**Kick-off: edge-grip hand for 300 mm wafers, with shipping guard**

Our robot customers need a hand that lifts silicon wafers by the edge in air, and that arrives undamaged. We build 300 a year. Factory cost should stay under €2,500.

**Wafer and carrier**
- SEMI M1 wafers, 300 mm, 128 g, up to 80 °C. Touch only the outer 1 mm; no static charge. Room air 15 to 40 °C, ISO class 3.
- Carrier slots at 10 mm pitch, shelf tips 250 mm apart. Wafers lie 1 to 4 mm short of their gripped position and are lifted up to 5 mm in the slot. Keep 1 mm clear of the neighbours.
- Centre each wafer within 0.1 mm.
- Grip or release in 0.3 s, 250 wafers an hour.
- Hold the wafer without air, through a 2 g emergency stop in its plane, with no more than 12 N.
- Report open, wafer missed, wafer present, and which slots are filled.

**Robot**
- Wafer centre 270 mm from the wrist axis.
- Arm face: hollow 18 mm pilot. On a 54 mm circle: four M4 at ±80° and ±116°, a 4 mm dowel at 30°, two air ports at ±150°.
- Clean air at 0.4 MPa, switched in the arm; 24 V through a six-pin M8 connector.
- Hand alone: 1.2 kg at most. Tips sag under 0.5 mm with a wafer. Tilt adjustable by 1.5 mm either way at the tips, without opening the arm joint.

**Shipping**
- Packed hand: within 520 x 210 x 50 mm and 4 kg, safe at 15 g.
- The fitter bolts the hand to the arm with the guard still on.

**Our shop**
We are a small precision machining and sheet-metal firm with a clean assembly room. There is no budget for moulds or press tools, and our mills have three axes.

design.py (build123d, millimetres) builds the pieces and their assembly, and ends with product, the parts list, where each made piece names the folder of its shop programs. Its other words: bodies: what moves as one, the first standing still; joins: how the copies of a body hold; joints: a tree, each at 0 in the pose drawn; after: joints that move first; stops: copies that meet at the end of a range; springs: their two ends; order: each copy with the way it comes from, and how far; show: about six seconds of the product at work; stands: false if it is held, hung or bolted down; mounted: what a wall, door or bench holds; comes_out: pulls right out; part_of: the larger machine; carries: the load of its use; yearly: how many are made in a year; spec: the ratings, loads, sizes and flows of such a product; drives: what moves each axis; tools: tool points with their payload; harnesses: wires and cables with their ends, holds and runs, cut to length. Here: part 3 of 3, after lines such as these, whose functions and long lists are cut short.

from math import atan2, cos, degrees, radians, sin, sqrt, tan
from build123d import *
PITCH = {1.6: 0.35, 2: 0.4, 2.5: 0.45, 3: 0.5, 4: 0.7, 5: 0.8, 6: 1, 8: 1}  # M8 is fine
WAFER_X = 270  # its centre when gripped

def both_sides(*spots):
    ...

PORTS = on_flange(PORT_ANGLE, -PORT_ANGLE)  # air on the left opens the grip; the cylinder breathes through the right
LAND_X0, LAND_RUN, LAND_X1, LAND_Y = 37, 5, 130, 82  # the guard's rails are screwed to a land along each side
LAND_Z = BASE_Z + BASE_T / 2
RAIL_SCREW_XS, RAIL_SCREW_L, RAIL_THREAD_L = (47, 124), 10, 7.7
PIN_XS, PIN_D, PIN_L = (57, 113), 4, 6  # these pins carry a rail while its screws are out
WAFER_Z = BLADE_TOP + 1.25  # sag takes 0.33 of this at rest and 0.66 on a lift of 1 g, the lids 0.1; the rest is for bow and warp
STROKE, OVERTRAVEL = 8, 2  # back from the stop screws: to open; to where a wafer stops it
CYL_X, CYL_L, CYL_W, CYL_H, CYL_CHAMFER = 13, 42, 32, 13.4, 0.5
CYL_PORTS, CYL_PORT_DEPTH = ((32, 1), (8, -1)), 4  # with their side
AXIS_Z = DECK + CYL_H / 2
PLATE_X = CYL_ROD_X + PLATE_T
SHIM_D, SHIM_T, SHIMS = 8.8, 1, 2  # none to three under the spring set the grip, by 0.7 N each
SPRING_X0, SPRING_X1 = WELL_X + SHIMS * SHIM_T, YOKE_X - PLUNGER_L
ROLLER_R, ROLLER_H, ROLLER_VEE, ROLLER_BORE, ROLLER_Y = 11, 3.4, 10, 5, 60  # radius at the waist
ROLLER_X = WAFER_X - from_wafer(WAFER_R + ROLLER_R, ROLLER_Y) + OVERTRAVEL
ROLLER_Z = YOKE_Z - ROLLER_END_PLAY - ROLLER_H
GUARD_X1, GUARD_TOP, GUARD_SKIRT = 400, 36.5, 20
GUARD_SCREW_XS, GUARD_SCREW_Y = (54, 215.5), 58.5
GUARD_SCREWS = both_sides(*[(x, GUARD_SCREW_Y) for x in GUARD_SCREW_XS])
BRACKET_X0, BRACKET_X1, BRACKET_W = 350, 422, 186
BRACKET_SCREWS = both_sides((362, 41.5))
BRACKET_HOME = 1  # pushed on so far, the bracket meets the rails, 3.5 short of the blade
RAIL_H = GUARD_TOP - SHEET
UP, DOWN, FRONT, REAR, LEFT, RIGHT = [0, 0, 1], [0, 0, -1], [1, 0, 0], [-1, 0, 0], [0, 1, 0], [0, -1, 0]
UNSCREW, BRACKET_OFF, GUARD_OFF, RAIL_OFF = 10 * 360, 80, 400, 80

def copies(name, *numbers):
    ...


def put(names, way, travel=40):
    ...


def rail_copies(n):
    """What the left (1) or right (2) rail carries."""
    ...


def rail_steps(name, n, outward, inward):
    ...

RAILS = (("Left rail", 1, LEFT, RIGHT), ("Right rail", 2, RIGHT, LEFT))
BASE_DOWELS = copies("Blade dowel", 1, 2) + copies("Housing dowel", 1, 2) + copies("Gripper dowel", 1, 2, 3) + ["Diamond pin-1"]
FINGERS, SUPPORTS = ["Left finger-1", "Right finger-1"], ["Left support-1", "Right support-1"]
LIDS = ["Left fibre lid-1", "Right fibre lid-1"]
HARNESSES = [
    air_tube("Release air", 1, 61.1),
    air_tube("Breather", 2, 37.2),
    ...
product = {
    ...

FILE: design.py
    "bodies": {
        "hand": ["Base plate-1"],
        "pusher": ["Cylinder slide-1", "Stop plate-1", "Push rod-1", "Pusher yoke-1", "Yoke screw-1", *copies("Guide pin", 1, 2), *copies("Roller pin", 1, 2)],
        "left roller": ["Grip roller-1"],
        "right roller": ["Grip roller-2"],
        "guard": ["Guard-1", "Large label-1", *copies("Guard nut", 1, 2)],
        **{name.lower(): [f"{name}-1", *rail_copies(n)] for name, n, *_ in RAILS},
        **{f"rail screw {n}": [f"Rail screw-{n}", f"Rail lock washer-{n}", f"Rail washer-{n}"] for n in (1, 2, 3, 4)},
        **{f"guard screw {n}": [f"Guard screw-{n}", f"Guard washer-{n}"] for n in (1, 2, 3, 4)},
        "bracket": ["End bracket-1", *copies("Tip foam", 1, 2), "Small label-1"],
        **{f"bracket screw {n}": [f"Bracket screw-{n}", f"Bracket washer-{n}", f"Plain washer-{n}"] for n in (1, 2)},
    },
    "joins": [
        ["Flange dowel-1", "Wrist flange-1", "press"],
        *[[ring, "Wrist flange-1", "press"] for ring in copies("Port seal", 1, 2)],  # 8 across, in a seat of 7.9
        *[[bush, "Guide block-1", "glue"] for bush in copies("Pin bush", 1, 2)],
        *[[pin, "Pusher yoke-1", "press"] for pin in copies("Guide pin", 1, 2)],
        *[[dowel, "Base plate-1", "press"] for dowel in BASE_DOWELS],
        *[[part, "Blade-1", "glue"] for part in copies("Tip insert", 1, 2, 3, 4) + LIDS + copies("Mapping head", 1, 2)],
        # Nuts and pins are clinched: the sheet flows into their undercuts
        *[[part, f"{name}-1", "glue" if "pad" in part else "press"] for name, n, *_ in RAILS for part in rail_copies(n)],
        *[[nut, "Guard-1", "press"] for nut in copies("Guard nut", 1, 2)],
        *[[clip, "Cylinder body-1", "glue"] for clip in copies("Wire clip", 1, 2)],
        *[[pipe, "Wrist housing-1", "press"] for pipe in copies("Light pipe", 1, 2, 3, 4, 5)],
        ["Large label-1", "Guard-1", "glue"],
        ["Small label-1", "End bracket-1", "glue"],
        ["Tip foam-1", "End bracket-1", "glue"],
        ["Tip foam-2", "Tip foam-1", "glue"],
        # Screwed in with a removable thread locker
        ["Push rod-1", "Cylinder slide-1", "glue"],
        ["Yoke screw-1", "Push rod-1", "glue"],
        *[[pin, "Pusher yoke-1", "glue"] for pin in copies("Roller pin", 1, 2)],
        ["Signal plug-1", "Wrist flange-1", "glue"],
    ],
    "joints": [
        {"name": "grip", "type": "slide", "on": "hand", "moves": "pusher", "at": [PLATE_X, 0, AXIS_Z], "axis": FRONT, "range": [-STROKE, 0]},
        *[{"name": name, "type": "hinge", "on": "pusher", "moves": name, "at": [ROLLER_X, side * ROLLER_Y, ROLLER_Z + ROLLER_H / 2], "axis": UP}
          for name, side in (("left roller", 1), ("right roller", -1))],
        # Bracket and guard are drawn off forward, lying on the rails, which keep them off the blade; then each rail comes off to its side.
        *[{"name": name.lower(), "type": "slide", "on": "hand", "moves": name.lower(), "at": [PIN_XS[0], outward[1] * LAND_Y, LAND_Z], "axis": outward,
           "range": [0, RAIL_OFF], "comes_out": True, "after": {"guard": GUARD_OFF, **{f"rail screw {k}": UNSCREW for k in (n, n + 2)}}}
          for name, n, outward, _ in RAILS],
        *[{"name": f"rail screw {n}", "type": "screw", "on": "hand", "moves": f"rail screw {n}", "at": [x, y, LAND_Z], "axis": LEFT if y > 0 else RIGHT,
           "pitch": PITCH[4], "range": [0, UNSCREW], "comes_out": True} for n, (x, y) in enumerate(both_sides(*[(x, LAND_Y) for x in RAIL_SCREW_XS]), 1)],
        {"name": "guard", "type": "slide", "on": "hand", "moves": "guard", "at": [GUARD_SCREW_XS[1], 0, RAIL_H], "axis": FRONT, "range": [0, GUARD_OFF],
         "comes_out": True, "after": {"bracket": BRACKET_OFF, **{f"guard screw {n}": UNSCREW for n in (1, 2, 3, 4)}}},
        *[{"name": f"guard screw {n}", "type": "screw", "on": "left rail" if y > 0 else "right rail", "moves": f"guard screw {n}",
           "at": [x, y, RAIL_H], "axis": UP, "pitch": PITCH[6], "range": [0, UNSCREW], "comes_out": True} for n, (x, y) in enumerate(GUARD_SCREWS, 1)],
        {"name": "bracket", "type": "slide", "on": "guard", "moves": "bracket", "at": [BRACKET_X0, 0, GUARD_TOP], "axis": FRONT, "range": [-BRACKET_HOME, BRACKET_OFF],
         "comes_out": True, "after": {f"bracket screw {n}": UNSCREW for n in (1, 2)}},
        *[{"name": f"bracket screw {n}", "type": "screw", "on": "guard", "moves": f"bracket screw {n}", "at": [x, y, GUARD_TOP], "axis": UP,
           "pitch": PITCH[4], "range": [0, UNSCREW], "comes_out": True} for n, (x, y) in enumerate(BRACKET_SCREWS, 1)],
    ],
    "stops": [
        {"joint": "grip", "at": -STROKE, "between": ["Cylinder slide-1", "Cylinder body-1"]},
        {"joint": "grip", "at": 0, "between": ["Stop plate-1", "Stop screw-1"]},
        {"joint": "bracket", "at": -BRACKET_HOME, "between": ["End bracket-1", "Left rail-1"]},
    ],
    "springs": [{"copy": "Grip spring-1", "from": ["hand", [SPRING_X0, 0, AXIS_Z]], "to": ["pusher", [SPRING_X1, 0, AXIS_Z]]}],
    # The spring alone grips, so the wafer stays held when the air fails: 9.6 N at the wafer, 8.2 N at the stop.
    # A bore of 10 with one rod moves from 0.06 MPa, so its two seals take 3.5 N at most and the guides 0.5: 5.6 N or more are left for the wafer.
    # Its 59 mm2 open against 13.9 N of spring and that friction with 23.5 N at the working 0.4 MPa, and 29.4 N at 0.5 MPa.
    "drives": [{"joint": "grip", "by": ["Cylinder body-1", "Cylinder slide-1"], "rated": 23.5, "peak": 29.4, "speed": 50, "brake": False}],
    "tools": [{"on": "Blade-1", "at": [WAFER_X, 0, WAFER_Z], "payload_kg": 0.128}],
    "carries": [{"on": FINGERS + SUPPORTS, "newtons": 2.5}],  # a wafer, lifted at 1 g
    "harnesses": HARNESSES,
    "stands": False,
    "mounted": ["Wrist flange-1"],
    "order": [
        {"put": ["Base plate-1"]},
        put(BASE_DOWELS, UP),  # the diamond pin's lands stand across the line to the cylinder's dowel
        put(copies("Levelling screw", 1, 2, 3), UP),
        {"group": "flange", "steps": [
            {"put": ["Wrist flange-1"]},
            put(["Flange dowel-1", "Signal plug-1", *copies("Port nipple", 1, 2)], UP),
            put(copies("Port seal", 1, 2), DOWN)]},
        put("@flange", DOWN),
        put(copies("Flange washer", 1, 2, 3), UP),
        put(copies("Flange screw", 1, 2, 3), UP),
        put(copies("Speed controller", 1, 2), UP),
        put(["Mapping emitter-1", "Mapping receiver-1", "Presence sensor-1", *SUPPORTS], UP),
        put(copies("Optic screw", 1, 2, 3, 4) + copies("Sensor screw", 1, 2) + copies("Support screw", 1, 2, 3, 4), UP),
        # The blade is finished with its optics while it lies in a nest, and its tines lie on a setting block until the clamp is tight.
        {"group": "blade", "steps": [
            {"put": ["Blade-1"]},
            put(copies("Tip insert", 1, 2, 3, 4), DOWN),
            put(FINGERS, UP),
            put(copies("Finger screw", 1, 2, 3, 4), UP),
            put(copies("Mapping head", 1, 2), UP),
            put(LIDS, UP)]},
        put("@blade", UP),
        put("Clamp cushion-1", UP),
        put("Clamp plate-1", UP),
        put(copies("Clamp screw", 1, 2, 3, 4), UP),
        *[{"group": f"stop {n}", "steps": [{"put": [f"Stop screw-{n}"]}, put(f"Stop nut-{n}", FRONT)]} for n in (1, 2)],
        {"group": "guide", "steps": [{"put": ["Guide block-1"]}, put(["@stop 1", "@stop 2"], REAR)]},
        {"group": "gripper", "steps": [
            {"put": ["Cylinder body-1", "Cylinder slide-1"]},
            put(copies("Cylinder switch", 1, 2), REAR),
            put(copies("Switch screw", 1, 2), UP),
            put("Banjo elbow-1", LEFT),
            put("Banjo elbow-2", RIGHT),
            put("Stop plate-1", FRONT),
            put("@guide", FRONT),
            *[put(f"Spring shim-{n}", FRONT) for n in range(1, SHIMS + 1)],
            put("Grip spring-1", FRONT),
            put("Push rod-1", FRONT, 60)]},
        put("@gripper", UP),
        put(copies("Cylinder screw", 1, 2) + copies("Guide screw", 1, 2), UP),
        {"group": "yoke", "steps": [
            {"put": ["Pusher yoke-1"]},
            put(copies("Guide pin", 1, 2), REAR),
            put(copies("Grip roller", 1, 2), DOWN),
            put(copies("Roller pin", 1, 2), DOWN),
            put(copies("Pin bush", 1, 2), REAR)]},  # the bushes go on the pins, and are bonded into the block from there
        {"put": ["@yoke"], "path": [[20, 0, 0], [0, 0, 40]]},
        {"put": ["Yoke screw-1"], "path": [[15, 0, 0], [0, 0, 40]]},
        put(["Interface board-1", "Amplifier board-1", *copies("Cable clamp", 1, 2), *copies("Wire clip", 1, 2)], UP),
        put(copies("Board screw", 1, 2, 3, 4), UP),
        put(copies("Cable screw", 1, 2), UP),
        {"group": "housing", "steps": [{"put": ["Wrist housing-1"]}, put(copies("Light pipe", 1, 2, 3, 4, 5), UP)]},
        put("@housing", UP),
        put(copies("Housing screw", 1, 2, 3, 4), DOWN),
        put("Front cover-1", UP),
        put("Wrist cover-1", UP),
        put(copies("Cover screw", 1, 2, 3, 4, 5, 6), UP),
        *[step for rail in RAILS for step in rail_steps(*rail)],
        {"group": "guard", "steps": [{"put": ["Guard-1"]}, put(copies("Guard nut", 1, 2), DOWN), put("Large label-1", UP)]},
        put("@guard", UP),
        put(copies("Guard washer", 1, 2, 3, 4), UP),
        put(copies("Guard screw", 1, 2, 3, 4), UP),
        {"group": "bracket", "steps": [{"put": ["End bracket-1"]}, put("Tip foam-1", REAR, 90), put("Tip foam-2", REAR, 90), put("Small label-1", UP)]},
        put("@bracket", FRONT, BRACKET_OFF),
        put(copies("Plain washer", 1, 2), UP),
        put(copies("Bracket washer", 1, 2), UP),
        put(copies("Bracket screw", 1, 2), UP),
    ],
    "show": [
        {"move": {f"bracket screw {n}": UNSCREW for n in (1, 2)}, "seconds": 0.5},
        {"move": {"bracket": BRACKET_OFF, **{f"guard screw {n}": UNSCREW for n in (1, 2, 3, 4)}}, "seconds": 0.6},
        {"move": {"guard": GUARD_OFF}, "seconds": 1},
        {"move": {f"rail screw {n}": UNSCREW for n in (1, 2, 3, 4)}, "seconds": 0.4},
        {"move": {"left rail": RAIL_OFF, "right rail": RAIL_OFF}, "seconds": 0.7},
        {"move": {"grip": -STROKE}, "seconds": 0.7},
        {"move": {"grip": -OVERTRAVEL, "left roller": 45, "right roller": -45}, "seconds": 0.8},
        {"move": {"grip": -STROKE}, "seconds": 0.7},
        {"move": {"grip": 0}, "seconds": 0.8},
    ],
    "spec": {"size": [457, 186, None], "grams": 3400, "wafer": 300, "volts": 24, "watts": 2, "bar": 4, "range_c": [15, 40],
             "mates": [["Wrist flange-1", "PCD 54"], ["Signal plug-1", "M8x1"], ["Blade-1", "end effector 300", [WAFER_X, 0, WAFER_Z], UP]],
             "flows": [{"of": "air", "bar": 4, "in": [*port, 1], "out": [CYL_X + x, side * (CYL_W / 2 - 2), AXIS_Z], "bore": 1}
                       for port, (x, side) in zip(PORTS, CYL_PORTS)],
             "loads": [{"on": finger, "newtons": 24, "way": FRONT} for finger in FINGERS],  # a knock on the wafer: five times the grip
             "work": [{"drive": "grip", "by": "fluid", "out": "grip", "travel": STROKE, "newtons": 6, "rated": 23.5}]},
}
